Subject: Mobile powder filler for our packing lines

We pack food powders and change product several times a week. We need a servo-driven auger filler on a wheeled cart, with its controls in a separate cabinet that hangs beside the line. We would take 60 a year.

It must work with our conical hoppers: 533 mm across, 550 mm over the rolled rim, 370 mm tall and 100 mm across the open lower end. A full one holds 42 kg of powder and weighs 500 N in all. Our agitator blades bolt with M8 screws to two flats 70 mm apart. The feed sleeve fits a 171 mm spout. We want a signal when powder runs low.

Our stiffest powder asks 11.5 N m at the auger, 34 N m at peak, at up to 1,200 rpm. The agitator needs 45 N m, 80 N m at peak, at about 58 rpm. Supply is 230 V three-phase, 60 Hz.

Containers are up to 360 mm across, with mouths 1,000 to 1,150 mm above a level floor. The head must swing aside at least 80 degrees either way. Auger and funnel come off for wet washing at every product change and must go back centred without measuring. Whatever the powder touches must stand that washing.

The cart must pass a doorway 1,200 mm wide and 2,100 mm high and stand within 1,200 mm square with the head in its working place. Cart and cabinet together may weigh 300 kg without hopper and powder. Fork trucks pass close by, so protect the machine against knocks up to 850 mm high.

Openings must keep fingers from moving parts to ISO 13857. The line guards the space under the outlet, and its stop circuit must stop the filler too.

The builder is a small machine shop that welds and machines and buys in castings. It has no press tools, and two fitters with a hoist assemble each machine.

## Design

**What the hopper, drum and doorway demand**

A 360 mm drum centred under the outlet needs 180 mm of free radius. The stand's front is 143 mm from the column's axis, so the spindle must be at least 323 mm out. I take 345 mm. The hopper's 500 N then puts 500 × 0.345 = 173 N m on the stand. The outlet needs 150 mm of height adjustment. The doorway limits the height to 2,100 mm with the head down.

**One column instead of a gantry**

A two-post gantry would have to straddle the 556 mm hopper cover and lift on two jacks kept in step, and it could not swing aside. One round column gives both motions. It is 6061 tube, 101.6 mm across with a 6.35 mm wall. Its section modulus is about 42,600 mm³, so the hopper's moment gives 4 MPa in the plain tube.

The column slides and turns in an acetal liner 211 mm long with 0.5 mm of clearance. That play alone would let the spindle move 0.5 / 211 × 345 = 0.8 mm up or down. Two brass-tipped screws take it up.

An M30 × 3.5 screw jack lifts the column. Head, hopper and powder come to about 160 kg, estimated, so the screw needs roughly 1,570 N × 13.9 mm × 0.21 = 4.6 N m, before the liner's friction. Its thread angle of 2.3 degrees is well below the friction angle, nearly 10 degrees in this sum, so it holds the height without a brake. A collar keyed to the column locks the angle while the jack turns, and its pin stops the swing at 90 degrees each way.

**Keeping the servo out of the doorway's lintel**

A servo standing directly on the spindle is the simplest drive. The casting's top is at 1,800 mm with the head down. Adding 13 mm of bearing flange and cap, 60 mm of shaft and 271 mm of servo gives 2,144 mm, which is too tall. The servo would also need a reducer, as it gives only 7.2 N m.

So it hangs behind the column and drives by toothed belt, 24 to 40 teeth. That gives 2,000 × 24/40 = 1,200 rpm and 7.2 × 40/24 = 12 N m, or 11.5 N m after 4% belt loss. The peak is 21.5 × 40/24 × 0.96 = 34 N m. The belt then pulls 34 / 0.0509 = 670 N. Its overhang makes that 930 N on the upper of two 6205 bearings 106 mm apart, each with a static rating of 7.8 kN. The belt's pretension and the auger's thrust come on top and are to be worked out before release. The servo's bracket slides on four rods, and a jacking bolt tensions the belt.

**Agitator around the auger**

The agitator turns on a hollow quill around the 30 mm auger shaft. At 80 N m its sprocket, of 42.6 mm pitch radius, pulls 1,880 N. A belt loaded like the auger's would have to be about 56 mm wide. An 08B chain does it in the head's low neck, at about a ninth of its breaking load.

A 0.37 kW motor gives 2.05 × 30 = 61.5 N m through a 30:1 worm reducer, about 45 N m after losses, at 1,725 / 30 = 57.5 rpm. The reducer's plate has slots to tension the chain.

**Auger and funnel that go back centred**

The 50 mm auger runs in a 52 mm funnel, so there is 1 mm all round. A funnel carried by the cart would need centring after every lift. It hangs instead on an arm clamped to the same column as the head. The coupling ring is centred on the shaft once, then doweled to its bracket. The funnel enters the ring from below with 0.1 mm of clearance and leaves by three screws.

The auger locks by a quarter-turn bayonet and a set screw. The bayonet's 8 mm pin is highly loaded: 34 N m at 7.5 mm is 4,530 N on 50 mm², or 90 MPa in shear.

The arm has two pinned heights, 170 mm apart. The lower one takes the hopper. The upper one is for standing without it, with the auger's stem stowed in the shaft. The ring carries the hopper's 500 N at 120 mm from the arm's face. Those 60 N m give about 24 MPa in the bracket's 15 × 84 mm upright, across its two 9 mm bolt holes.

**Hopper cover and finger guards**

The inlet leans 14 degrees. Upright, it would pass the head's front cover with under 2 mm to spare. Leaning, it has about 19 mm there for the feed sleeve.

Under the hand lid the cover is a fixed grid of 8 mm slots. Auger height is set through the right one of two windows in the head. A tunnel joins them, and a 4 mm polycarbonate pane closes each end with a 1 mm gap all round.

**How sixty a year shapes the pieces**

The head holds three bores, the chain's trough and the rods' lugs. Welded from plate, it would distort around all of them. It is sand cast in A356 on one core, with 1.2 degrees of draft, 12 mm walls and 4 mm of stock on most machined faces. In iron, a casting of about 20 kg would become 53 kg and take the total past 300 kg.

The cart is sawn S235 tube and laser-cut plate, welded. Covers and cabinet are laser-cut sheet, folded where needed. Shafts and the quill are turned 304 with ground seats. Arm and bracket are milled from 6061. Motors, reducer, casters, belt, chain, bearings, level probe and switchgear are bought.

**Leads and stopping**

Three leads plug into sockets on cabinet and head, so a pull never reaches a terminal. Servo cables leave the head in loops that let the bracket slide. The line's stop circuit enters through the socket for the operator's pendant and reaches a safety relay, which drops the agitator's contactor and the servo drive's safe-torque-off input. The cabinet is drawn on its back beside the cart; tabs hang it on the wall.

**Assembly and service**

Cart, jack, socket and column go together first. The head is built on the bench with both drives, hoisted onto the column and pinned. Arm, ring, auger and funnel follow. For washing, the funnel comes off downward by itself. The auger's lock screw lies inside the hopper, so the hopper comes off before the auger can take its quarter turn and drop out.

**Check against the request**

The model that follows lacks the changes still called for below, and they hold up its release.

- Volume, 60 a year: met; no piece needs a press tool or a die-casting die, apart from a simple steel-rule die for the door's gasket.
- Hopper, blades and sleeve: met by the 552 mm rim, the 70 mm flats with M8 threads and the 171 mm inlet.
- Hopper load, 500 N: met by calculation, with 13 MPa in the column even if all 160 kg hung at the spindle, and 24 MPa in the bracket. Trebled at the edge of a hole, both stay far below the 240 MPa at which 6061-T6 yields.
- Low-powder signal: missed as asked; the level probe's rod lies only 70 to 85 mm below the cover, so it calls for powder with more than half the hopper still full. The controller must therefore be programmed to count auger turns from that call and to signal after a number found by trial for each powder.
- Auger: 1,200 rpm met. The 11.5 N m leaves no reserve for the drag of bush and seals, so it is missed: that drag is to be tested and a stronger servo and drive chosen to cover it, at the peak as well, which adds mass. The 34 N m peak is to be tested too, because of the bayonet pin and the auger's stem where the bayonet's tracks cut into it.
- Agitator: 57.5 rpm met; 45 N m takes 73% efficiency from reducer, chain and seals together, which isn't shown and is to be tested; if they fall short, a stronger motor is needed. The 80 N m peak equals the reducer's rating and is to be tested.
- Supply: met; servo drive, agitator motor and 24 V supply all take 230 V, and the motor's 1,725 rpm is its speed at 60 Hz.
- Containers: met over the deck; the outlet travels from 967 to 1,170 mm, and the free radius is 202 mm.
- Swing: met, 90 degrees each way.
- Washing: funnel met, in stainless steel like all metal that the powder touches. Auger missed as a quick change, because the hopper must come off first; pins and dowels bring everything back centred. The stem's 0.06 mm clearance in its 50 mm guide lets the auger's tip stray 0.35 mm, and pins, dowels and funnel add less than 0.5 mm, within the 1 mm gap. Is the hopper washed at every change anyway? That is a question for the buyer; if it isn't, the auger's lock must move to where it can be reached with the hopper on. The level probe's nose touches powder, and aluminium might not stand the washing, so the nose is stainless; the probe's aluminium housing stays above the cover.
- Doorway and floor space: met; 1,894 mm high with the head down, 1,071 mm long and 1,016 mm wide, or 1,120 mm with both rear casters turned outward.
- Mass: 277 kg, estimated, before the changes still called for here, which must fit in the 23 kg left; to be weighed.
- Knocks: partly met; the posts reach 983 mm, but a single fork can pass through the 734 to 800 mm gaps between them. Their strength is to be tested, and the stand's too. Steel plates screwed in between the stand's legs must keep a fork from jack and column, with openings for spanner and key too small to let one in. Their thickness is to be worked out within the mass limit, and so is the spanner's opening, as the head of a 41 mm spanner is nearly as wide as a fork.
- ISO 13857: met with hopper, sleeve and panes fitted and the blades at least 20 mm below the grid. The outlet relies on the line's guard, and the bought agitator motor's fan grille is still to be checked.
- Line stop: to be tested; the relay's circuit is there, but the pendant and the plug-in leads are still to be chosen.
- Cost: not costed.

Weak spots remain, and I accept none that can hurt someone. Without brakes the cart could roll away, so each rear caster has a pedal that locks wheel and swivel. With a full hopper, raised and swung aside, the cart tips backward first. With the rear casters 125 mm behind the column's axis it would do so at about 7.5 degrees, short of the usual 10, so they stand 200 mm behind it. Turned forward, their wheels then touch the floor at 150 mm. The centre of gravity lies about 64 mm in front of the axis and 1,090 mm up, so the cart should tip at a slope of 214 / 1,090, or 11 degrees, an estimate to be tested; it is moved with the head low and over the deck. Servo and belt housing reach up to 119 mm behind the rear post feet, above the posts' protection. Nothing senses a missing hopper, feed sleeve or pane. Safety switches that hopper and sleeve hold closed must stop both drives through the safety relay, over a lead of their own, as the signal lead has too few free pins; the screwed panes need none. The switches' places on rim and inlet, and the sockets for their lead, are still to be worked out. Taking the hopper off means unbolting the ring's bracket and moving the arm too, as the cone meets the arm's nose after about 70 mm. That work stays open with the buyer's answer on washing.

design.py (build123d, millimetres) builds the pieces and their assembly, and ends with product, the parts list, where each made piece names the folder of its shop programs. Its other words: bodies: what moves as one, the first standing still; joins: how the copies of a body hold; joints: a tree, each at 0 in the pose drawn; stops: copies that meet at the end of a range; couples: gears, screws, belts and cables; followers: pushed along until they touch; cables: drawn only; order: each copy with the way it comes from, and how far; show: about six seconds of the product at work; beside: lies by the product; pushed: stays until it is moved on; carries: the load of its use; yearly: how many are made in a year; spec: the ratings, loads, sizes and flows of such a product; drives: what moves each axis; tools: tool points with their payload; unit: two parts of one bought reducer or screw; tolerances: datums, sizes and fits that matter, by piece. Part 1 of 5:

FILE: design.py
"""Servo auger filler on a caster cart, with its control cabinet. The origin is on the floor under the column; the spindle is toward -y."""
import math
from functools import cache

from build123d import *


# ---------------------------------------------------------------- dowels
PIN_GRIP, PIN_PLAY, PIN_ROOM = 0.03, 0.03, 2  # a pin is pressed into one piece and slips into the other; blind holes go this far past it
DOWEL, DOWEL_L, DOWEL_IN = 6, 20, 12
COLUMN_PIN, COLUMN_PIN_IN = 8, 14

# ---------------------------------------------------------------- cart
POST_X, POST_FRONT, POST_REAR = 435, -604, 200
POST_D, POST_WALL, POST_TUBE, POST_DOME, POST_SPIGOT = 70, 2, 771, 15, 6
FOOT, FOOT_T, FOOT_R, SHELF_T, CASTER_HOLES = 146, 10, 10, 12, 76
CART_FRONT, CART_REAR = POST_FRONT - FOOT / 2, POST_REAR + FOOT / 2
DECK_Z, DECK_W, DECK_T = 120, 456, 12
RUNNER_W, RUNNER_H, RUNNER_WALL, TUBE_R, END_CAP_T = 50, 80, 2.5, 5, 3
RUNNER_X, RUNNER_L = (DECK_W + RUNNER_W) / 2, CART_REAR - CART_FRONT - 2 * END_CAP_T
VENT_D = 5  # vents the welded tubes
LEG, LEG_WALL = 63.5, 2.5
PEDESTAL_W, PEDESTAL_FRONT, PEDESTAL_REAR, PEDESTAL_Z, PLATE_T = 374, -143, 157, 860, 10
PEDESTAL_L, PEDESTAL_Y = PEDESTAL_REAR - PEDESTAL_FRONT, (PEDESTAL_REAR + PEDESTAL_FRONT) / 2
LEG_X, LEG_YS, LEG_L = (PEDESTAL_W - LEG) / 2, (PEDESTAL_FRONT + LEG / 2, PEDESTAL_REAR - LEG / 2), PEDESTAL_Z - PLATE_T - DECK_Z
LONG_RAIL, SHORT_RAIL, RAIL_Z = PEDESTAL_W - 2 * LEG, PEDESTAL_L - 2 * LEG, PEDESTAL_Z - PLATE_T - LEG / 2
JACK_PLATE_W, JACK_PLATE_T = 240, 8
RISER_X = DECK_W / 2 + RUNNER_W
CASTER_H, WHEEL_D, WHEEL_W, CASTER_TRAIL = 175, 150, 40, 50
CASTER_PLATE, CASTER_T, CASTER_RACE, CASTER_RACE_H, CASTER_HUB, CASTER_AXLE = 100, 4, 68, 11, 48, 12
PEDAL_FRONT, PEDAL_REAR, PEDAL_Z = 100, 120, -34  # tread of the rear casters' brakes, from the swivel's axis and the plate's top
RISER_H, SHELF_L = CASTER_H - DECK_Z + RUNNER_H, POST_X + FOOT / 2 - RISER_X
FOOT_Z = CASTER_H + SHELF_T
CORNERS = [(s, y) for y in (POST_FRONT, POST_REAR) for s in (-1, 1)]
CASTER_BOLTS = [(x, y) for x in (-CASTER_HOLES / 2, CASTER_HOLES / 2) for y in (-CASTER_HOLES / 2, CASTER_HOLES / 2)]

# ---------------------------------------------------------------- column, socket and jack
HEAD_Z = 1447  # underside of the head's neck; the head's heights count from here
COLUMN_D, COLUMN_WALL, COLUMN_FOOT, COLUMN_SEAT = 101.6, 6.35, 172, 58
COLUMN_L = HEAD_Z + COLUMN_SEAT - COLUMN_FOOT
LIFT_DOWN, LIFT_UP, SWIVEL = 10, 193, 90
HEAD_PIN_Z, ARM_PIN_Z, HOPPER_DROP = -28, -20, 170  # pins clock head and arm on the column; the arm's second place takes the hopper
HEAD_PIN_FLOAT = 1  # the head's pin stands in a slot, so that the head seats on the column's sawn end
SOCKET_D, SOCKET_H, SOCKET_FLANGE, SOCKET_FLANGE_T = 140, 143, 244, 17
SOCKET_SPIGOT, SOCKET_BELOW, SOCKET_BORE, LINER_LIP = SOCKET_D, 120, 112, 3
SOCKET_BOLTS = [(x, y, SOCKET_FLANGE_T) for x in (-70, 70) for y in (-70, 70)]
SOCKET_CBORE, SOCKET_CBORE_DEPTH = 18, 11
SOCKET_LOCKS, LOCK_D, LOCK_L, LOCK_TIP, LOCK_TIP_OUT, LOCK_TIP_IN = (88, 122), 10, 20, 4.8, 2.4, 2.2  # two brass-tipped screws at the back
SOCKET = [(SOCKET_BORE, -SOCKET_BELOW), (SOCKET_SPIGOT, -SOCKET_BELOW), (SOCKET_SPIGOT, 0), (SOCKET_FLANGE, 0), (SOCKET_FLANGE, SOCKET_FLANGE_T),
          (SOCKET_D, SOCKET_FLANGE_T), (SOCKET_D, SOCKET_H), (SOCKET_BORE, SOCKET_H)]
LINER_BORE, LINER_L = COLUMN_D + 0.5, 208
LINER = [(LINER_BORE, -LINER_L), (SOCKET_BORE + 0.1, -LINER_L), (SOCKET_BORE + 0.1, 0), (124, 0), (124, LINER_LIP), (LINER_BORE, LINER_LIP)]
SWIVEL_Z, SWIVEL_H, SWIVEL_NECK, SWIVEL_BORE = PEDESTAL_Z - SOCKET_BELOW - 0.5, 50, 50, COLUMN_D + 1  # the collar under the socket, about its shoulder
SWIVEL_COLLAR = [(SWIVEL_BORE, -SWIVEL_H), (SOCKET_SPIGOT, -SWIVEL_H), (SOCKET_SPIGOT, 0), (SOCKET_BORE - 0.2, 0), (SOCKET_BORE - 0.2, SWIVEL_NECK), (SWIVEL_BORE, SWIVEL_NECK)]
DOG_POINT = {10: (7, 5), 12: (8.5, 6)}  # ISO 4028: diameter and length of the dog
SWIVEL_LOCK_Z, SWIVEL_GROOVE_W = 27, DOG_POINT[10][0] + 0.2
SWIVEL_GROOVE = (SOCKET_BORE - 4.2, SWIVEL_LOCK_Z - SWIVEL_GROOVE_W / 2, SWIVEL_GROOVE_W)
STOP_PIN_R, STOP_PIN_IN, STOP_STEP = 62, 12, 10  # the pin swings under the front half of the socket's end, which is cut back
COLUMN_KEYS, KEYWAY_W, KEYWAY_FLOOR = (-36, -14), DOG_POINT[12][0] + 0.1, COLUMN_D / 2 - 3.5  # two dog screws in the collar run in a keyway up the column's back
KEYWAY_ENDS = [SWIVEL_Z - COLUMN_FOOT + z for z in (COLUMN_KEYS[0] - LIFT_UP - 2, COLUMN_KEYS[1] + LIFT_DOWN + 2)]
JACK_D, JACK_PITCH, JACK_JOURNAL, JACK_COLLAR, JACK_FLATS = 30, 3.5, 25, 48, 41  # M30 screw jack with a hexagon for a spanner
THRUST_BALL_BEARING_BORE = 25  # bore of the shaft washer
THRUST_BALL_BEARING_OD = 42  # outside diameter of the housing washer
THRUST_BALL_BEARING_H = 11  # height
THRUST_BALL_BEARING_HB = 26  # bore of the housing washer, clear of the shaft
THRUST_BALL_BEARING_R = 0.6  # smallest corner radius of the washers
THRUST_BALL_BEARING_BALL = 6.35  # ball diameter
THRUST_BALL_BEARING_N = 14  # balls
THRUST_H, THRUST_TOP, THRUST_SKIRT = THRUST_BALL_BEARING_H, THRUST_BALL_BEARING_H + 3, THRUST_BALL_BEARING_OD + 0.6  # 51105 under a cover that sheds powder
THRUST_COVER = [(THRUST_SKIRT, 0.5), (50, 0.5), (50, THRUST_TOP), (JACK_JOURNAL + 0.1, THRUST_TOP), (JACK_JOURNAL + 0.1, THRUST_H), (THRUST_SKIRT, THRUST_H)]
NUT_H, NUT_FLANGE, NUT_SCREW_Z = 35, 7, 14
JACK_SHOULDER = COLUMN_FOOT - NUT_FLANGE - LIFT_DOWN - DECK_Z
JACK_FLOAT, JACK_WASHER_T, JACK_END = 2, 4, -20  # the screw finds the column's axis on the welded frame
JACK_TOP, JACK_RELIEF, JACK_CLIP = JACK_SHOULDER + LIFT_DOWN + NUT_H + LIFT_UP, 8, -JACK_PLATE_T - JACK_WASHER_T - 1.9
JACK_SCREW = [(0, JACK_END), (JACK_JOURNAL, JACK_END), (JACK_JOURNAL, THRUST_TOP), (JACK_COLLAR, THRUST_TOP), (JACK_COLLAR, JACK_SHOULDER),
              (JACK_D, JACK_SHOULDER), (JACK_D, JACK_TOP - 2.5), (JACK_D - 5, JACK_TOP), (0, JACK_TOP)]
JACK_GROOVES = [(23.9, JACK_CLIP, 1.3), (25, JACK_SHOULDER, JACK_RELIEF)]
NUT_SPIGOT = COLUMN_D - 2 * COLUMN_WALL - 0.5
JACK_NUT = [(JACK_D, -NUT_FLANGE), (100, -NUT_FLANGE), (100, 0), (NUT_SPIGOT, 0), (NUT_SPIGOT, NUT_H - NUT_FLANGE), (JACK_D, NUT_H - NUT_FLANGE)]
STOP_D, STOP_T = 44, 10

# ---------------------------------------------------------------- head casting
SPINDLE_Y = -345
BODY_X, BODY_FRONT, BODY_REAR, BODY_Z, BODY_TOP = 86, -426, 86, 79, 363
NECK_X, NECK_FRONT, BOSS_Y, BOSS_Z = 65, -410, 65, -40
DRAFT, STOCK, CAST_R, CORNER_BREAK = 1.2, 4, 6, 3
WALL, TOP_WALL, FLOOR, SILL_Z, LINTEL_Z = 12, 14, 20, 106, 338
TROUGH_X, SPINE_X, ROOF_Z, LUG_Y, LUG_LOW, LUG_HIGH = 55, 46, 72, 20, 130, 314
HATCH_FRONT, HATCH_REAR, HATCH_LOW, HATCH_HIGH = -278, -8, 113, 331
WINDOW_FRONT, WINDOW_REAR, WINDOW_LOW, WINDOW_HIGH = -391, -305, 93, 135
TUNNEL_W, TUNNEL_H, TUNNEL_WALL, TUNNEL_R, TUNNEL_PLAY = 90, 50, 4, 6, 1  # joins the two windows and keeps fingers and powder from the chain
FLOOR_SEAL, ROOF_SEAL = 37, 28  # outside diameters of the lip seals in its floor and roof
TUNNEL_Y, TUNNEL_Z, TUNNEL_L = (WINDOW_FRONT + WINDOW_REAR) / 2, WINDOW_LOW - TUNNEL_WALL + TUNNEL_H / 2, 2 * BODY_X - TUNNEL_PLAY
PANE_W, PANE_H, PANE_T, PANE_R, PANE_X, PANE_PITCH = 80, 40, 4, 3, 80, 60  # a clear fixed guard inside each end of the tunnel keeps hands from the shaft (ISO 14120, ISO 13857)
PANE_HOLES = [(s * PANE_PITCH / 2, 0) for s in (-1, 1)]
PANE_LUG_W, PANE_LUG_T, PANE_LUG_REACH = 12, 8, (TUNNEL_W - PANE_PITCH) / 2 - TUNNEL_WALL
COLUMN_BORE, SPINDLE_BORE, QUILL_BORE, LEAD_IN = COLUMN_D + 0.3, 70, 88, 1
REBATE_FRONT, REBATE_REAR, REBATE_LOW, REBATE_HIGH, REBATE_DEPTH, REBATE_R = -134, -30, 85, 358, 16, 7
SHEET_T, BEND_R, SEAM_Y = 2, 2, -299
SCREW_ROWS = (89, 222, 354)
SIDE_SCREWS = [(y, z) for y in (-290, -143, 5) for z in SCREW_ROWS if y != -143 or z != SCREW_ROWS[1]]
FRONT_SCREWS = [(x, z) for x in (-57, 57) for z in SCREW_ROWS]
COVER_THREAD = 10
SEAL_T, SEAL_GAP, SEAL_W, SEAL_REAR = 2, 1.3, 18, 14  # foam frame under each side cover, and the gap that it is squeezed to
COVER_X = BODY_X + SEAL_GAP
NECK_HOLES = [(-345, 55), (-54, 55)]
ROD_D, ROD_L, ROD_X, ROD_ZS, ROD_LOCK_Y, ROD_LOCK_ROOM, ROD_BORE_END = 16, 75, 62, (107, 338), 52, 18, 32
RODS = [(x, z) for x in (-ROD_X, ROD_X) for z in ROD_ZS]
TENSION_Z, TENSION_WALL = 320, WALL + 8  # the bolt that jacks the servo's bracket back
ENTRY_Y, ENTRIES = 34, [(32, 159), (20, 223), (20, 279)]  # M32 and M20 x 1.5 cable entries in the left side
PROBE_ENTRY, MOTOR_ENTRY, SERVO_ENTRIES = (-52, 160), (40, 190), [(-22, 165), (22, 165)]
PROBE_GLAND, MOTOR_GLAND, GLAND_ROOM = 12, 16, 8  # M12 and M16 x 1.5
COLUMN_LOCKS = (-15, 30)  # heights of the set screws at the back
TRAY_SCREWS = [(x, y) for x in (-66, 66) for y in (-265, -15)]
SPINDLE_BOLTS = [(x, y) for x in (-33, 33) for y in (-33, 33)]
QUILL_BOLTS = [(x, y) for x in (-38, 38) for y in (-38, 38)]
LID_BOLTS = [(-42, 220), (42, 220)]
PLATE_BOLTS = [(y, z) for y in (-106, -60) for z in (98, 345)]

# ---------------------------------------------------------------- belt housing and servo
TOP_W, TOP_FRONT, TOP_REAR, TOP_Z, TOP_H = 230, -464, 392, 457, 75
TOP_L, TOP_Y = TOP_REAR - TOP_FRONT, (TOP_REAR + TOP_FRONT) / 2
TRAY_INSET, TRAY_H, TOP_SCREW_Z, TOP_SCREW_YS = 2 * SHEET_T + 1, 34, 389, (-100, 290)
BELT_PITCH, BELT_TEETH, BELT_W, BELT_C, BELT_Z = 8, 185, 20, 611.66, 401  # HTD 1480-8M-20
BELT_BACK, BELT_PLD, BELT_TOOTH = 1.554, 0.686, [(0.958, 3.166), (1.765, 2.614), (2.37, 1.558), (2.9, 0)]
SPINDLE_TEETH, SERVO_TEETH, PULLEY_BORE, PULLEY_FACE, PULLEY_FLANGE, PULLEY_HUB, PULLEY_HUB_L = 40, 24, 24, 22, 2, 50, 16
PULLEY_HALF = PULLEY_FACE / 2 + PULLEY_FLANGE
BELT_R1, BELT_R2 = (n * BELT_PITCH / (2 * math.pi) for n in (SPINDLE_TEETH, SERVO_TEETH))
BELT_SLANT = math.asin((BELT_R1 - BELT_R2) / BELT_C)
BELT_RUN = BELT_C * math.cos(BELT_SLANT)
SERVO_Y = SPINDLE_Y + BELT_C
BRACKET_X, BRACKET_FRONT, BRACKET_REAR, BRACKET_LOW, SERVO_Z, GUSSET_T = 98, 113, 383, 88, 351, 5
GUSSET = [(BRACKET_FRONT, BRACKET_LOW), (147, BRACKET_LOW), (150, 211), (349, 318), (BRACKET_REAR - 3, SERVO_Z), (BRACKET_FRONT, SERVO_Z)]
BACK_X, GUSSET_SCREWS, GUSSET_THREAD = BRACKET_X - GUSSET_T, [(BRACKET_FRONT + PLATE_T / 2, z) for z in (120, 207)], 13
SERVO_W, SERVO_CORE, SERVO_FLANGE, SERVO_L, SERVO_FINS, ENCODER_D, ENCODER_L = 180, 156, 16, 180, 7, 158, 91
SERVO_PILOT, SERVO_PCD, SERVO_SHAFT_L, SERVO_KEY_Z = 130, 165, 60, 38  # IEC face flange FT165, tapped M10
SERVO_BOLTS = [(SERVO_PCD / 2 * math.cos(a), SERVO_PCD / 2 * math.sin(a)) for a in map(math.radians, range(45, 360, 90))]
SERVO_PLUG_Y, SERVO_SOCKET_Z, SERVO_MOUTH_Z, PLUG_D, PLUG_L, PLUG_THREAD, PLUG_GRIP = -SERVO_W / 2 - 18, 305, 278, 26, 55, 23, 10  # angled M23 sockets that look down
ROD = [(0, 0), (ROD_D - 0.2, 0), (ROD_D - 0.2, ROD_L), (0, ROD_L)]

# ---------------------------------------------------------------- spindle, auger shaft and auger
KEY_W, KEY_H, KEY_SINK, KEY_L, LONG_KEY_L = 8, 7, 4, 25, 32  # DIN 6885 A
SPINDLE_SEAT, SPINDLE_BEARING, SPINDLE_BEARING_W, LOWER_BEARING_Z, UPPER_BEARING_Z = 25, 52, 15, 246, 352  # 6205
SHAFT_TOP, SHAFT_NECK, SHAFT_D, SHAFT_STEP, SHAFT_END, AUGER_ADJUST = 126, 30, 38, -66, -200, 5
SPINDLE_END, SPINDLE_NOSE, SPINDLE_LAND, SPINDLE_TOP, SPINDLE_KEY_Z = 64, 18, 22, 430, 410
NOSE_D, NOSE_THREAD, NOSE_PITCH, NOSE_Z, LAND_Z = SPINDLE_NOSE - 0.04, 16, 2, 89, SHAFT_TOP + AUGER_ADJUST  # the shaft screws onto the nose: the thread sets its height and takes the thrust
NOSE_RELIEF = (13, NOSE_Z - 4, 4)
SPINDLE = [(0, SPINDLE_END), (NOSE_THREAD - 3, SPINDLE_END), (NOSE_THREAD, SPINDLE_END + 1.5), (NOSE_THREAD, NOSE_Z), (NOSE_D, NOSE_Z), (NOSE_D, LAND_Z),
           (SPINDLE_LAND, LAND_Z), (SPINDLE_LAND, LOWER_BEARING_Z - 6), (SPINDLE_SEAT, LOWER_BEARING_Z - 6),
           (SPINDLE_SEAT, LOWER_BEARING_Z + SPINDLE_BEARING_W), (31, LOWER_BEARING_Z + SPINDLE_BEARING_W), (31, UPPER_BEARING_Z), (SPINDLE_SEAT, UPPER_BEARING_Z),
           (SPINDLE_SEAT, BELT_Z - PULLEY_HALF), (PULLEY_BORE - 0.02, BELT_Z - PULLEY_HALF), (PULLEY_BORE - 0.02, SPINDLE_TOP), (0, SPINDLE_TOP)]
CARTRIDGE_FLANGE, CARTRIDGE_FLANGE_T, CAP_T, CARTRIDGE_LIP = 114, 8, 5, 45
CARTRIDGE_SEAT = LOWER_BEARING_Z - BODY_TOP
SPINDLE_HOUSING = [(CARTRIDGE_LIP, CARTRIDGE_SEAT - 5), (SPINDLE_BORE - 0.04, CARTRIDGE_SEAT - 5), (SPINDLE_BORE - 0.04, 0), (CARTRIDGE_FLANGE, 0), (CARTRIDGE_FLANGE, CARTRIDGE_FLANGE_T),
                   (SPINDLE_BEARING, CARTRIDGE_FLANGE_T), (SPINDLE_BEARING, CARTRIDGE_SEAT), (CARTRIDGE_LIP, CARTRIDGE_SEAT)]
CAP_SPIGOT = UPPER_BEARING_Z + SPINDLE_BEARING_W + 0.15 - BODY_TOP - CARTRIDGE_FLANGE_T  # leaves 0.15 of end float
BEARING_CAP = [(CARTRIDGE_LIP, CAP_SPIGOT), (SPINDLE_BEARING - 0.2, CAP_SPIGOT), (SPINDLE_BEARING - 0.2, 0), (CARTRIDGE_FLANGE, 0), (CARTRIDGE_FLANGE, CAP_T), (27, CAP_T), (27, 0), (CARTRIDGE_LIP, 0)]
SLEEVE_L = UPPER_BEARING_Z - LOWER_BEARING_Z - SPINDLE_BEARING_W
BEARING_SLEEVE = [(CARTRIDGE_LIP, 0), (SPINDLE_BEARING - 0.2, 0), (SPINDLE_BEARING - 0.2, SLEEVE_L), (CARTRIDGE_LIP, SLEEVE_L)]
SHAFT_PILOT, SHAFT_THREAD = LAND_Z - NOSE_Z + 1, LAND_Z - SPINDLE_END + 3  # depths in the shaft's upper end
PIN_D, PIN_L, PIN_HEAD, PIN_HEAD_L, PIN_SOCKET, PIN_Z, HEIGHT_LOCK_Z = 6, 29, 8, 6, 3, 104, 120  # a screwed pin through a slot in the nose carries the torque
PIN_SLOT = PIN_D + 0.1
PIN_SEAT = math.sqrt(NOSE_D ** 2 - PIN_SLOT ** 2) / 2
DRIVE_PIN = [(0, PIN_HEAD_L - PIN_L), (PIN_D - PIN_PLAY, PIN_HEAD_L - PIN_L), (PIN_D - PIN_PLAY, 0), (PIN_HEAD, 0), (PIN_HEAD, PIN_HEAD_L), (0, PIN_HEAD_L)]
AUGER_SHAFT = [(0, SHAFT_END), (SHAFT_D, SHAFT_END), (SHAFT_D, SHAFT_STEP), (SHAFT_NECK - 0.05, SHAFT_STEP), (SHAFT_NECK - 0.05, SHAFT_TOP), (0, SHAFT_TOP)]
AUGER_D, AUGER_CORE, AUGER_PITCH, AUGER_FLIGHT, AUGER_FLIGHT_L, AUGER_TIP, AUGER_GUIDE = 50, 20, 30, 4, 88, -298, 50
AUGER_L, AUGER_BORE = SHAFT_END - AUGER_TIP + HOPPER_DROP + AUGER_GUIDE, HOPPER_DROP + AUGER_GUIDE + 3  # without the hopper, the stem is stowed in the shaft
AUGER = [(0, 0), (AUGER_D, 0), (AUGER_D, AUGER_FLIGHT_L), (AUGER_CORE - 0.06, AUGER_FLIGHT_L), (AUGER_CORE - 0.06, AUGER_L), (0, AUGER_L)]
BAYONET_PIN, BAYONET_PIN_L, BAYONET_Z, AUGER_LOCK_Z = 8, 14, SHAFT_END + 14, SHAFT_END + 30
BAYONET_W, BAYONET_TIP, GROOVE_FLOOR, TRACK_FLOOR = BAYONET_PIN + 0.2, SHAFT_D / 2 - BAYONET_PIN_L, 4.5, 3.3
BAYONET_TRACKS = [BAYONET_Z - AUGER_TIP + drop for drop in (0, HOPPER_DROP)]  # stowed, and at work under the hopper

# ---------------------------------------------------------------- agitator
LID_T = 3
QUILL_SEAT, QUILL_BEARING, QUILL_BEARING_W, QUILL_SPACER, QUILL_BEARING_Z = 45, 75, 16, 11, 2  # 6009
QUILL_UPPER_Z = QUILL_BEARING_Z + QUILL_BEARING_W + QUILL_SPACER
SPROCKET_Z, SPROCKET_L, SPROCKET_T, SPROCKET_HUB, SPROCKET_TEETH, SPROCKET_OD = QUILL_UPPER_Z + QUILL_BEARING_W + QUILL_SPACER, 28, 7.2, 68, 21, 90.5
HUB_D, HUB_END, HUB_TOP, HUB_FLATS, BLADE_BOLT_Z, QUILL_LAND, QUILL_TOP, QUILL_ID = 75, -59, -14, 70, -34, 55, 88, 31.5
SHAFT_SEAL, SHAFT_SEAL_W, BUSH_D, BUSH_L = 47, 7, 38, 30
BUSH_Z = HUB_END + SHAFT_SEAL_W + 1
QUILL = [(SHAFT_SEAL, HUB_END), (HUB_D, HUB_END), (HUB_D, HUB_TOP), (QUILL_LAND, HUB_TOP), (QUILL_LAND, QUILL_BEARING_Z), (QUILL_SEAT, QUILL_BEARING_Z), (QUILL_SEAT, QUILL_TOP),
         (QUILL_ID, QUILL_TOP), (QUILL_ID, BUSH_Z + BUSH_L), (BUSH_D, BUSH_Z + BUSH_L), (BUSH_D, BUSH_Z), (SHAFT_SEAL, BUSH_Z)]
QUILL_GROOVES = [(42.5, SPROCKET_Z + SPROCKET_L, 1.85)]
QUILL_FLANGE, QUILL_FLANGE_Z, QUILL_SEAL_W, QUILL_LIP = 124, -LID_T - 8, 8, 68
QUILL_HOUSING = [(QUILL_BEARING, QUILL_FLANGE_Z), (QUILL_FLANGE, QUILL_FLANGE_Z), (QUILL_FLANGE, -LID_T), (QUILL_BORE - 0.04, -LID_T), (QUILL_BORE - 0.04, QUILL_UPPER_Z + QUILL_BEARING_W + 4),
                 (QUILL_LIP, QUILL_UPPER_Z + QUILL_BEARING_W + 4), (QUILL_LIP, QUILL_UPPER_Z + QUILL_BEARING_W), (QUILL_BEARING, QUILL_UPPER_Z + QUILL_BEARING_W)]
QUILL_HOUSING_GROOVE = (78, QUILL_BEARING_Z - 2.65, 2.65)
O_RING, O_RING_CORD, O_RING_GROOVE = 84, 2, (QUILL_BORE - 3.2, 9, 2.7)  # keeps the chain's oil out of the hopper
INNER_SPACER = [(QUILL_SEAT + 0.2, 0), (54, 0), (54, QUILL_SPACER), (QUILL_SEAT + 0.2, QUILL_SPACER)]
OUTER_SPACER = [(QUILL_LIP - 1, 0), (QUILL_BEARING - 0.2, 0), (QUILL_BEARING - 0.2, QUILL_SPACER), (QUILL_LIP - 1, QUILL_SPACER)]
CHAIN_PITCH, CHAIN_LINKS, CHAIN_ROLLER, CHAIN_INSIDE, CHAIN_INNER, CHAIN_PIN, CHAIN_PIN_L, CHAIN_H, CHAIN_PLATE = 12.7, 56, 8.51, 7.75, 11.3, 4.45, 17, 11.81, 1.55  # 08B-1
CHAIN_C, CHAIN_R, CHAIN_Z = (CHAIN_LINKS - SPROCKET_TEETH) / 2 * CHAIN_PITCH, CHAIN_PITCH / 2 / math.sin(math.pi / SPROCKET_TEETH), SPROCKET_Z + SPROCKET_T / 2
QUILL_TURN, SPROCKET_KEY_Z = -180 / SPROCKET_TEETH, SPROCKET_Z + SPROCKET_L / 2 - 0.5
REDUCER_Y, MOTOR_Z, WORM_C, WORM_RATIO, REDUCER_SHAFT = SPINDLE_Y + CHAIN_C, 168, 50, 30, 25
REDUCER_X, REDUCER_H, REDUCER_FRONT, REDUCER_REAR, REDUCER_NECK, WORM_D = 62, 84, -56, 84, 84, 22
REDUCER_INPUT_X, CHAIN_TAKE_UP = 100, 8
NECK_GASKET_W, NECK_GASKET_T, NECK_GRIP = 13, 10, 1.5  # a rubber frame, stretched on the reducer's neck, slides with it and closes its slot in the cover
REDUCER_PLATE_T, REDUCER_FOOT_X = 8, REBATE_DEPTH - BODY_X
REDUCER_BOLTS = [(y, z) for y in (-36, 60) for z in (-28, 28)]
MOTOR_Y, MOTOR_X, MOTOR_FLANGE, MOTOR_FLANGE_T, MOTOR_D, MOTOR_L, COWL_D, COWL_L = REDUCER_Y + WORM_C, 130, 150, 10, 142, 156, 147, 74
MOTOR_PILOT, MOTOR_PCD, MOTOR_SHAFT = 110, 130, 14  # IEC 71, face flange FT130, tapped M8
MOTOR_BOLTS = [(MOTOR_PCD / 2 * math.cos(a), MOTOR_PCD / 2 * math.sin(a)) for a in map(math.radians, range(45, 360, 90))]
MOTOR_BOX_X, MOTOR_BOX = 70, 70
ADAPTER_L, ADAPTER_SPIGOT, ADAPTER_BORE, ADAPTER_RECESS, ADAPTER_GRIP, ADAPTER_CBORE = MOTOR_X - REDUCER_INPUT_X, 40, 26, 4, 10, 11
ADAPTER_BOLTS = [(x, y) for x in (-22, 22) for y in (-22, 22)]
MOTOR_ADAPTER = [(ADAPTER_BORE, -3), (ADAPTER_SPIGOT - 0.05, -3), (ADAPTER_SPIGOT - 0.05, 0), (REDUCER_NECK - 2, 0), (REDUCER_NECK - 2, 8), (104, ADAPTER_L - MOTOR_FLANGE_T),
                 (MOTOR_FLANGE, ADAPTER_L - MOTOR_FLANGE_T), (MOTOR_FLANGE, ADAPTER_L), (MOTOR_PILOT + 0.04, ADAPTER_L), (MOTOR_PILOT + 0.04, ADAPTER_L - ADAPTER_RECESS), (ADAPTER_BORE, ADAPTER_L - ADAPTER_RECESS)]
BOARD_L, BOARD_W, BOARD_T, BOARD_Y, BOARD_Z, SPACER_H = 90, 60, 1.6, -215, 292, 8
BOARD_HOLES = [(x, y) for x in (-BOARD_L / 2 + 4.5, BOARD_L / 2 - 4.5) for y in (-BOARD_W / 2 + 4.5, BOARD_W / 2 - 4.5)]
BOARD_PLUGS = {"signal": (30, 0), "encoder": (0, 20), "probe": (-31, 0)}
STRIP_Y, STRIP_Z, STRIP_PITCH, STRIP_POLES, STRIP_W, STRIP_H = -170, 238, 10, 4, 19, 15.5
STRIP_HOLES = (-STRIP_PITCH, STRIP_PITCH)
EARTH_STUD, LUG_BARREL, LUG_REACH = (-60, 250), 4.6, 16
CARRIER_T, CARRIER_STAND, CARRIER_STUDS = 6, 40, [(y, z) for y in (-112, -70) for z in (226, 315)]
CARRIER = [(-184, 216), (-60, 216), (-60, 325), (-263, 325), (-263, 259), (-184, 259)]
CARRIER_X, PLATE_TAB = REDUCER_FOOT_X + CARRIER_STAND, (-174, 212)

# ---------------------------------------------------------------- hopper cover, about the spindle
LID_R, RIM_T, RIM_H = 276, 2, 15  # for the 533 mm hopper
INLET_D, INLET_WALL, INLET_Y, INLET_LEAN, INLET_L = 171, 2, -170, 14, 200
PORT_X, PORT_Y, HAND_LID_W, HAND_LID_L, HAND_LID_R, HAND_SCREW = 160, 30, 146, 244, 36, 105
GRID_SLOT, GRID_SLOT_L, GRID_PITCH, GRID_COUNT = 8, 50, (58, 13), (2, 13)  # fixed guard under the lid: ISO 13857 asks 20 mm behind 8 mm slots
PROBE_AT, PROBE_THREAD, PROBE_STEM, PROBE_BASE, PROBE_BASE_Z, PROBE_CAP, PROBE_CAP_Z, PROBE_TOP = (-155, -152), 32, 38, 114, 68, 98, 103, 212
PROBE_NOSE, PROBE_HEXAGON, FEELER_D, FEELER_THREAD, FEELER_DROP, FEELER_R, FEELER_BEND, FEELER_L = 14, 12, 8, 12, 24, 30, 85, 205
FEELER_THREAD_L = FEELER_THREAD + 8  # leaves room for the lock nut
BAFFLE_AT, BAFFLE_W, BAFFLE_H, BAFFLE_TURN, BAFFLE_HOLE = (105, -150), 48, 75, 45, 6
PEG_AT, PEG_D, PEG_L = (72, -230), 14, 29
CLAMP_ANGLES, HOOK_D, HOOK_AT, HOOK_R, HOOK_TOP, HOOK_BEND_Z, HOOK_THREAD = (55, 160, 228, 298), 6, 288, 8.5, 26, -28, 30
CLAMP_LUG_L, CLAMP_LUG_W, CLAMP_LUG_T = 40, 20, 6
RIM_GASKET_W, RIM_GASKET_T, RIM_GASKET_SQUEEZED = 14, 6, 4.2  # the hopper's bead beds in it

# ---------------------------------------------------------------- hopper arm and tooling
ARM_Z, ARM_H, ARM_NOSE_H, ARM_X, ARM_NOSE_X, ARM_L, ARM_SHOULDER, ARM_SLOPE_END, CLAMP_SLIT = 1290, 100, 113, 69, 42, 225, 55, 165, 2
ARM_PLAN = [(ARM_X, -CLAMP_SLIT), (-ARM_X, -CLAMP_SLIT), (-ARM_X, -ARM_SHOULDER), (-ARM_NOSE_X, -ARM_L), (ARM_NOSE_X, -ARM_L), (ARM_X, -ARM_SHOULDER)]
ARM_CAP_Y, ARM_CAP_H, ARM_CBORE, ARM_CBORE_Y, ARM_THREAD = 65, 96, 14, 32, 18
ARM_BOLTS = [(x, z) for x in (-60, 60) for z in (-25, -75)]
ANGLE_T, ANGLE_FOOT, ANGLE_FOOT_T = 15, 51, 22
ANGLE_BOLTS, RING_BOLTS = [(-27, -20), (27, -20)], [(-24, 85), (24, 85)]
ANGLE_DOWELS, RING_DOWELS = [(-27, -60), (27, -60)], [(-10, 85), (10, 85)]
FLANK_HOLE_Y, FLANK_HOLE_Z, FLANK_HOLE_D, FLANK_HOLE_DEPTH = -108, -31, 10, 8
RING_D, RING_BORE, RING_H, RING_TONGUE, RING_TONGUE_X, RING_R = 130, 100, 37, 101, 40, 11
RING_Z, RING_SCREW_ANGLES, FUNNEL_SCREW_Z, MOUTH_SCREW_Z, RING_JOINT = ARM_Z - ARM_NOSE_H + ANGLE_FOOT_T, (30, 150, 270), 9, 27, 19
FUNNEL_Z, FUNNEL_BORE, FUNNEL_NECK, FUNNEL_FLANGE, FUNNEL_R = 1147, 52, 70, 97, 5
FUNNEL_SPIGOT, FUNNEL_THROAT, FUNNEL_TOP = RING_BORE - 0.1, 45, 86  # the funnel enters the ring from below
FUNNEL_SEAT, FUNNEL_H = RING_Z - FUNNEL_Z, RING_Z + RING_JOINT - FUNNEL_Z
FUNNEL = [(FUNNEL_BORE, 0), (FUNNEL_FLANGE, 0), (FUNNEL_FLANGE, 3), (FUNNEL_NECK, 19), (FUNNEL_NECK, 46), (FUNNEL_SPIGOT, FUNNEL_SEAT), (FUNNEL_SPIGOT, FUNNEL_H),
          (FUNNEL_TOP, FUNNEL_H), (FUNNEL_BORE, FUNNEL_THROAT)]
FUNNEL_GROOVE = (RING_BORE - 4, FUNNEL_SEAT + FUNNEL_SCREW_Z - 4.1, 8.2)  # for the tips of its three screws
MOUTH_D, MOUTH_H, MOUTH_SPIGOT = 150, 16, RING_BORE - 0.2  # the flared collar that the hopper's cone stands in, about the ring's top
HOPPER_COLLAR = [(FUNNEL_TOP, RING_JOINT - RING_H), (MOUTH_SPIGOT, RING_JOINT - RING_H), (MOUTH_SPIGOT, 0), (124, 0), (MOUTH_D, MOUTH_H - 3), (MOUTH_D, MOUTH_H), (MOUTH_D - 6, MOUTH_H), (FUNNEL_TOP, 0)]

# ---------------------------------------------------------------- cabinet, lying on its back, about the middle of its back
CABINET_AT, CABINET_W, CABINET_L, CABINET_H, TAB_T = (915, 0), 570, 610, 387, 3
DOOR_X, DOOR_W, DOOR_L, DOOR_H, DOOR_Z = -16, 524, 580, 22, 417
COLLAR_W, COLLAR_L, COLLAR_H, GASKET_W, GASKET_T = DOOR_W - 26, DOOR_L - 26, 19, 14, 10
FRAME_Z = CABINET_H + SHEET_T
PANEL_X, PANEL_Y, PANEL_W, PANEL_L = -40, 17, 250, 536
ISOLATOR_AT, ISOLATOR_PLATE, ISOLATOR_HOLE = (142, 150), (80, 110), 22.5
ISOLATOR_SQUARE, ISOLATOR_BOSS, ISOLATOR_REACH, ISOLATOR_HUB = 8, 46, 403, 12  # the switch's square shaft enters the handle as the door shuts
MAINS_AT, MAINS_THREAD, MAINS_DEPTH, KEYPAD_ENTRY = (-237, 327), 32, 12, (-272, 334, 25)
OUTLETS = [(55, z, d) for z, (d, _) in zip((150, 210, 265), ENTRIES)]  # sockets for the three leads to the head
WALL_SCREWS = [(y, z) for y in (-201, -89) for z in (156, 320)] + [(-137, 223), (-137, 243)]  # they shut spare holes in the right wall
TAB_X, TAB_W, TAB_L, TAB_OUT, TAB_SLOT = 216, 50, 70, 33, 11
LUG_YS, LUG_W, LUG_L, LUG_BLOCK_T, HASP_Y, HINGE_YS = (-225, 225), 26, 44, 10, 140, (-190, 190)
WELD_ON_HINGE_L = 60  # length
WELD_ON_HINGE_D = 12  # barrel diameter
WELD_ON_HINGE_PIN = 7  # pin diameter
WELD_ON_HINGE_LIFT = 22  # height that the door lifts to come off
WELD_ON_HINGE_RING = 1  # thickness of the brass ring between the halves
WELD_ON_HINGE_NIPPLE = 0  # 1 if the upper half has a grease nipple M6, else 0
LUG_X, DOOR_SCREW_L, DOOR_OPEN = DOOR_X + DOOR_W / 2, 12, 102.5
BACK_W, BACK_L, BACK_Z = 450, 530, SHEET_T + 12
BOSS_H = BACK_Z - SHEET_T
SHELL_EARTHS, DOOR_EARTH = [(-255, -200), (-255, -60)], (-235, -100)
BACK_STUDS = [(x, y) for x in (-205, 205) for y in (-245, 245)]
GEAR = {"Servo drive": (-130, 110, 110, 230, 190), "Controller": (110, -10, 150, 100, 90), "Power supply": (-10, 160, 60, 120, 115), "Isolator body": (*ISOLATOR_AT, 50, 70, 75),
        "Contactor": (70, 160, 55, 130, 100), "Safety relay": (-130, -100, 45, 100, 115), "Terminal row": (60, -170, 260, 45, 50)}  # place and size

# ---------------------------------------------------------------- standard sizes
PITCH = {3: 0.5, 4: 0.7, 5: 0.8, 6: 1, 8: 1.25, 10: 1.5, 12: 1.75, NOSE_THREAD: NOSE_PITCH}
CLEAR = {3: 3.4, 4: 4.5, 5: 5.5, 6: 6.6, 8: 9, 10: 11, 12: 13.5}
FLATS = {3: 5.5, 4: 7, 5: 8, 6: 10, 8: 13, 10: 16, 12: 18}
HEXAGON_KEY = {3: 2.5, 4: 3, 5: 4, 6: 5, 8: 6, 10: 8, 12: 10}
SEAT_LIMITS = {SPINDLE_SEAT: [0, 0.011], QUILL_SEAT: [0, 0.013]}  # seats of inner rings that turn under load: from nominal to the top of ISO 286 k5
CLINCH_HOLE = 5.4  # for an M4 self-clinching nut
SUNK_HEAD, DRILL_POINT, JIG_POINT, EDGE = 2.24, 140, 118, 0.5
UP, DOWN = (Align.CENTER, Align.CENTER, Align.MIN), (Align.CENTER, Align.CENTER, Align.MAX)
X, Y, Z = Vector(1, 0, 0), Vector(0, 1, 0), Vector(0, 0, 1)


# ================================================================ features that many pieces share
def facing(point, out):
    """A place on a face, with z along the face's outward normal."""
    return Location(Plane(point, z_dir=out))


def radial(angle):
    return X.rotate(Axis.Z, angle)


def tap_drill(d, pitch=None):
    return math.ceil((d - (pitch or PITCH[d])) * 10 - 1e-6) / 10


def drill(points, out, d, depth, point=None):
    """Holes that go in from these points; a blind one ends in a drill's point of that angle."""
    with Locations(*[facing(p, out) for p in points]):
        Cylinder(d / 2, depth, align=DOWN, mode=Mode.SUBTRACT)
        if point:
            with Locations((0, 0, -depth)):
                Cone(0, d / 2, d / 2 / math.tan(math.radians(point / 2)), align=DOWN, mode=Mode.SUBTRACT)


def tap(points, out, d, depth):
    """Blind threads, drilled three pitches deeper."""
    drill(points, out, tap_drill(d), depth + 3 * PITCH[d], DRILL_POINT)
    drill(points, out, d, depth)


def dowel_holes(points, out, d, length):
    """Blind reamed holes for so much of a pin."""
    drill(points, out, d, length + PIN_ROOM, JIG_POINT)


def sink(points, out, d):
    """Countersinks for ISO 10642 heads."""
    with Locations(*[facing(p, out) for p in points]):
        Cone(0, SUNK_HEAD * d / 2, SUNK_HEAD * d / 2, align=DOWN, mode=Mode.SUBTRACT)


def broken(profile):
    """A turned profile of (diameter, z), anticlockwise, with its square outside edges chamfered."""
    corners, out = [Vector(d / 2, z) for d, z in profile], []
    for before, here, after in zip(corners[-1:] + corners, corners, corners[1:] + corners[:1]):
        a, b = here - before, after - here
        if here.X > 0 and a.normalized().cross(b.normalized()).Z > 0.999:
            size = min(EDGE, a.length / 2, b.length / 2)
            out += [here - a.normalized() * size, here + b.normalized() * size]
        else:
            out.append(here)
    return [(round(2 * p.X, 3), round(p.Y, 3)) for p in out]


def half_section(profile):
    with BuildSketch(Plane.XZ) as section:
        Polygon(*[(d / 2, z) for d, z in broken(profile)], align=None)
    return section.sketch


def groove_section(floor, z, width, over):
    with BuildSketch(Plane.XZ) as section:
        with Locations(((floor + over) / 4, z + width / 2)):
            Rectangle(abs(over - floor) / 2, width)
    return section.sketch


def keyway_section(d, z, length):
    """The floor of a keyway on the +x side of a shaft."""
    with BuildSketch(Plane.YZ.offset(d / 2 - KEY_SINK)) as section:
        with Locations((0, z)):
            SlotOverall(length, KEY_W, rotation=90)
    return section.sketch


def channel_section(plane, width, height, radius=BEND_R):
    """A U of sheet that stands on the plane's x axis."""
    with BuildSketch(plane) as section:
        with Locations((0, height)):
            RectangleRounded(width, 2 * height, radius + SHEET_T)
            RectangleRounded(width - 2 * SHEET_T, 2 * (height - SHEET_T), radius, mode=Mode.SUBTRACT)
            Rectangle(width, height, align=(Align.CENTER, Align.MIN), mode=Mode.SUBTRACT)
    return section.sketch


def folded_pan(width, length, height):
    """A sheet with four edges folded up; the long sides close the corners."""
    bend = BEND_R + SHEET_T
    with BuildPart() as pan:
        extrude(channel_section(Plane.XZ, width, height), length / 2 - bend, both=True)
        extrude(channel_section(Plane.YZ, length, height), width / 2 - bend, both=True)
        with Locations((0, 0, bend)):
            with GridLocations(width - SHEET_T, 1, 2, 1):
                Box(SHEET_T, length, height - bend, align=UP)
            with GridLocations(1, length - SHEET_T, 1, 2):
                Box(width - 2 * SHEET_T - 0.8, SHEET_T, height - bend, align=UP)
    return pan.part


def box_tube(width, height, wall, length):
    """Hollow section along z, with a vent in its -y side."""
    with BuildPart() as tube:
        with BuildSketch():
            RectangleRounded(width, height, TUBE_R)
            RectangleRounded(width - 2 * wall, height - 2 * wall, TUBE_R - wall, mode=Mode.SUBTRACT)
        extrude(amount=length / 2, both=True)
        drill([(0, -height / 2, 0)], -Y, VENT_D, 2 * wall)
    return tube.part


# ================================================================ cart
def make_runner():
    return box_tube(RUNNER_W, RUNNER_H, RUNNER_WALL, RUNNER_L)


def make_cross_tube():
    return box_tube(LEG, LEG, LEG_WALL, DECK_W)


def make_leg():
    return box_tube(LEG, LEG, LEG_WALL, LEG_L)


def make_long_rail():
    return box_tube(LEG, LEG, LEG_WALL, LONG_RAIL)


def make_short_rail():
    return box_tube(LEG, LEG, LEG_WALL, SHORT_RAIL)


def make_runner_cap():
    with BuildPart() as cap:
        with BuildSketch():
            RectangleRounded(RUNNER_W, RUNNER_H, TUBE_R)
        extrude(amount=END_CAP_T)
    return cap.part


def make_deck():
    with BuildPart() as deck:
        Box(DECK_W, PEDESTAL_FRONT - CART_FRONT, DECK_T, align=UP)
    return deck.part


def make_jack_plate():
    with BuildPart() as plate:
        with Locations((0, PEDESTAL_Y)):
            Box(JACK_PLATE_W, SHORT_RAIL, JACK_PLATE_T, align=UP)
        Hole(JACK_JOURNAL / 2 + JACK_FLOAT)
    return plate.part


def make_pedestal_top():
    with BuildPart() as top:
        with BuildSketch():
            with Locations((0, PEDESTAL_Y)):
                RectangleRounded(PEDESTAL_W, PEDESTAL_L, TUBE_R)
            Circle(SOCKET_SPIGOT / 2 + 0.5, mode=Mode.SUBTRACT)
        extrude(amount=PLATE_T)
        drill([(x, y, PLATE_T) for x, y, _ in SOCKET_BOLTS], Z, 10, PLATE_T)  # M10
    return top.part


def make_riser():
    with BuildPart() as riser:
        Box(RISER_H, FOOT, SHELF_T, align=UP)
    return riser.part


def make_shelf():
    with BuildPart() as shelf:
        with BuildSketch() as plan:
            with Locations(((FOOT - SHELF_L) / 2, 0)):
                Rectangle(SHELF_L, FOOT)
            fillet(plan.vertices().group_by(Axis.X)[-1], FOOT_R)
            with Locations(*CASTER_BOLTS):
                Circle(CLEAR[8] / 2, mode=Mode.SUBTRACT)
        extrude(amount=SHELF_T)
    return shelf.part


def make_post_foot():
    with BuildPart() as foot:
        with BuildSketch():
            RectangleRounded(FOOT, FOOT, FOOT_R)
            Circle(FOOT_T, mode=Mode.SUBTRACT)  # vents the post
            with Locations(*CASTER_BOLTS):
                Circle(CLEAR[8] / 2, mode=Mode.SUBTRACT)
        extrude(amount=FOOT_T)
        sink([(x, y, FOOT_T) for x, y in CASTER_BOLTS], Z, 8)
    return foot.part


def make_post():
    with BuildPart() as post:
        with BuildSketch():
            Circle(POST_D / 2)
            Circle(POST_D / 2 - POST_WALL, mode=Mode.SUBTRACT)
        extrude(amount=POST_TUBE)
    return post.part


def make_post_cap():
    with BuildPart() as cap:
        Cylinder(POST_D / 2, POST_DOME, align=UP)
        fillet(cap.edges().sort_by(Axis.Z)[-1], POST_DOME - 2)
        Cylinder(POST_D / 2 - POST_WALL - 0.2, POST_SPIGOT, align=DOWN)
        chamfer(cap.edges().sort_by(Axis.Z)[0], EDGE)
    return cap.part

# ================================================================ column
def make_socket():
    with BuildPart() as socket:
        revolve(half_section(SOCKET), Axis.Z)
        drill(SOCKET_BOLTS, Z, CLEAR[10], SOCKET_FLANGE_T)
        drill(SOCKET_BOLTS, Z, SOCKET_CBORE, SOCKET_CBORE_DEPTH)
        drill([(0, SOCKET_D / 2, z) for z in SOCKET_LOCKS], Y, LOCK_D, SOCKET_D / 4)  # M10
        drill([(0, SOCKET_SPIGOT / 2, SWIVEL_Z + SWIVEL_LOCK_Z - PEDESTAL_Z)], Y, 10, SOCKET_D / 4)  # M10
        with Locations((0, COLUMN_PIN / 2, -SOCKET_BELOW)):  # the two ends of this step stop the swivel
            Box(SOCKET_FLANGE, SOCKET_D, STOP_STEP, align=(Align.CENTER, Align.MAX, Align.MIN), mode=Mode.SUBTRACT)
    return socket.part


def make_liner():
    with BuildPart() as liner:
        revolve(half_section(LINER), Axis.Z)
        drill([(0, SOCKET_D / 2, z - SOCKET_H) for z in SOCKET_LOCKS], Y, CLEAR[LOCK_D], SOCKET_D / 4)
    return liner.part


def make_swivel_collar():
    """Turns in the socket and is keyed to the column: locked, it keeps the head's place while the jack lifts it."""
    with BuildPart() as collar:
        revolve(half_section(SWIVEL_COLLAR), Axis.Z)
        revolve(groove_section(*SWIVEL_GROOVE, SOCKET_BORE), Axis.Z, mode=Mode.SUBTRACT)
        drill([(0, SOCKET_SPIGOT / 2, z) for z in COLUMN_KEYS], Y, 12, SOCKET_SPIGOT / 4)  # M12
        dowel_holes([(0, -STOP_PIN_R, 0)], Z, COLUMN_PIN - PIN_GRIP, STOP_PIN_IN)
    return collar.part


COLUMN_PIN_HOLES = [(0, -COLUMN_D / 2, z - COLUMN_FOOT) for z in (ARM_Z + ARM_PIN_Z - HOPPER_DROP, ARM_Z + ARM_PIN_Z)]
HEAD_SLOT_Z = HEAD_Z + HEAD_PIN_Z - COLUMN_FOOT


def make_column():
    with BuildPart() as column:
        with BuildSketch():
            Circle(COLUMN_D / 2)
            Circle(COLUMN_D / 2 - COLUMN_WALL, mode=Mode.SUBTRACT)
        extrude(amount=COLUMN_L)
        drill([(0, COLUMN_D / 2, NUT_SCREW_Z)], Y, CLEAR[6], COLUMN_D)
        drill(COLUMN_PIN_HOLES, -Y, COLUMN_PIN + PIN_PLAY, 2 * COLUMN_WALL)
        with BuildSketch(Plane.XZ):
            with Locations((0, HEAD_SLOT_Z)):
                SlotCenterToCenter(2 * HEAD_PIN_FLOAT, COLUMN_PIN + PIN_PLAY, rotation=90)
        extrude(amount=COLUMN_D, mode=Mode.SUBTRACT)
        with BuildSketch(Plane.XZ.offset(-KEYWAY_FLOOR)):
            with Locations((0, sum(KEYWAY_ENDS) / 2)):
                SlotCenterToCenter(KEYWAY_ENDS[1] - KEYWAY_ENDS[0], KEYWAY_W, rotation=90)
        extrude(amount=-COLUMN_WALL, mode=Mode.SUBTRACT)
    return column.part


def make_jack_screw():
    with BuildPart() as screw:
        revolve(half_section(JACK_SCREW), Axis.Z)
        for floor, z, width in JACK_GROOVES:
            revolve(groove_section(floor, z, width, JACK_D + 1), Axis.Z, mode=Mode.SUBTRACT)
        extrude(hexagon(JACK_FLATS, JACK_END), JACK_TOP - JACK_END, mode=Mode.INTERSECT)
        tap([(0, 0, JACK_TOP)], Z, 10, 18)
    return screw.part


def make_thrust_cover():
    with BuildPart() as cover:
        revolve(half_section(THRUST_COVER), Axis.Z)
    return cover.part


def make_jack_nut():
    with BuildPart() as nut:
        revolve(half_section(JACK_NUT), Axis.Z)
        for side in (Y, -Y):
            tap([side * NUT_SPIGOT / 2 + Z * NUT_SCREW_Z], side, 6, 12)
    return nut.part


def make_jack_stop():
    with BuildPart() as stop:
        Cylinder(STOP_D / 2, STOP_T, align=UP)
        Hole(CLEAR[10] / 2)
    return stop.part


# ================================================================ head
def drafted(outline, half_width, corner, edge=0):
    """An outline of (y, z) drawn out to both sides of the parting, with draft and rounded corners."""
    with BuildPart() as half:
        with BuildSketch(Plane.YZ) as profile:
            Polygon(*outline, align=None)
            fillet(profile.vertices(), corner)
        extrude(amount=half_width, taper=DRAFT)
        if edge:
            fillet(half.faces().sort_by(Axis.X)[-1].edges(), edge)
        mirror(about=Plane.YZ)
    return half.part


def oblong(y0, y1, z0, z1):
    return [(y0, z0), (y1, z0), (y1, z1), (y0, z1)]


@cache
def head_outside():
    """The casting's outside, with its machining stock."""
    with BuildPart() as outside:
        add(drafted(oblong(BODY_FRONT - STOCK, BODY_REAR, BODY_Z, BODY_TOP + STOCK), BODY_X + STOCK - 1, CAST_R))
        add(drafted([(NECK_FRONT, -STOCK), (-BOSS_Y - STOCK, -STOCK), (-BOSS_Y - STOCK, BOSS_Z - STOCK), (BOSS_Y, BOSS_Z - STOCK), (BOSS_Y, SILL_Z), (NECK_FRONT, SILL_Z)], NECK_X, CAST_R, CAST_R - 2))
        fillet([e for e in outside.edges() if abs(e.center().Z - BODY_Z) < 2 and e.bounding_box().min.Y > NECK_FRONT - 1 and e.bounding_box().max.Y < BOSS_Y + 1], CAST_R - 2)
    return outside.part


@cache
def head_prints():
    """Where the core comes out: both hatches, both windows and the three bores."""
    reach = BODY_X + 30
    with BuildPart() as prints:
        add(drafted(oblong(HATCH_FRONT, HATCH_REAR, HATCH_LOW, HATCH_HIGH), reach, 2 * CAST_R))
        add(drafted(oblong(WINDOW_FRONT, WINDOW_REAR, WINDOW_LOW + 2, WINDOW_HIGH + 2), reach, CAST_R))
        for y, d, z0, z1 in ((0, COLUMN_BORE, BOSS_Z - 30, ROOF_Z + 10), (SPINDLE_Y, QUILL_BORE, -30, FLOOR + 10), (SPINDLE_Y, SPINDLE_BORE, LINTEL_Z, BODY_TOP + 30)):
            with Locations((0, y, z0)):
                Cylinder(d / 2 - 2 * STOCK + 1, z1 - z0, align=UP)
    return prints.part


@cache
def head_core():
    front, rear = BODY_FRONT + WALL, BODY_REAR - WALL
    with BuildPart() as core:
        add(drafted([(front, SILL_Z), (LUG_Y, SILL_Z), (LUG_Y, LUG_LOW), (rear, LUG_LOW), (rear, LUG_HIGH), (LUG_Y, LUG_HIGH), (LUG_Y, LINTEL_Z), (front, LINTEL_Z)], BODY_X - WALL, CAST_R + 3, CAST_R))
        add(drafted(oblong(NECK_FRONT + WALL - 2, -BOSS_Y, FLOOR, LUG_LOW), TROUGH_X, CAST_R + 3, CAST_R))  # the chain's trough
        add(drafted([(front + 8, LUG_LOW + 20), (-2 * BOSS_Y, LUG_LOW + 20), (-2 * BOSS_Y, ROOF_Z), (BOSS_Y - WALL, ROOF_Z), (BOSS_Y - WALL, LUG_LOW + 20), (rear - 8, LUG_LOW + 20),
                     (rear - 8, BODY_TOP - TOP_WALL), (front + 8, BODY_TOP - TOP_WALL)], SPINE_X, CAST_R, CAST_R - 2))
        add(head_prints())
    return core.part


def on_side(side, points, x=BODY_X):
    return [(side * x, y, z) for y, z in points]


def about_spindle(points, z):
    return [(x, SPINDLE_Y + y, z) for x, y in points]


def tunnel_seat(x):
    with BuildSketch(Plane.YZ.offset(x)) as seat:
        with Locations((TUNNEL_Y, TUNNEL_Z + TUNNEL_PLAY / 2)):
            RectangleRounded(TUNNEL_W + TUNNEL_PLAY, TUNNEL_H + TUNNEL_PLAY, TUNNEL_R + TUNNEL_PLAY / 2)
    return seat.sketch


HEAD_BORES = {"column": ((0, 0, BOSS_Z), -Z, COLUMN_BORE), "quill": ((0, SPINDLE_Y, 0), -Z, QUILL_BORE), "spindle": ((0, SPINDLE_Y, BODY_TOP), Z, SPINDLE_BORE)}
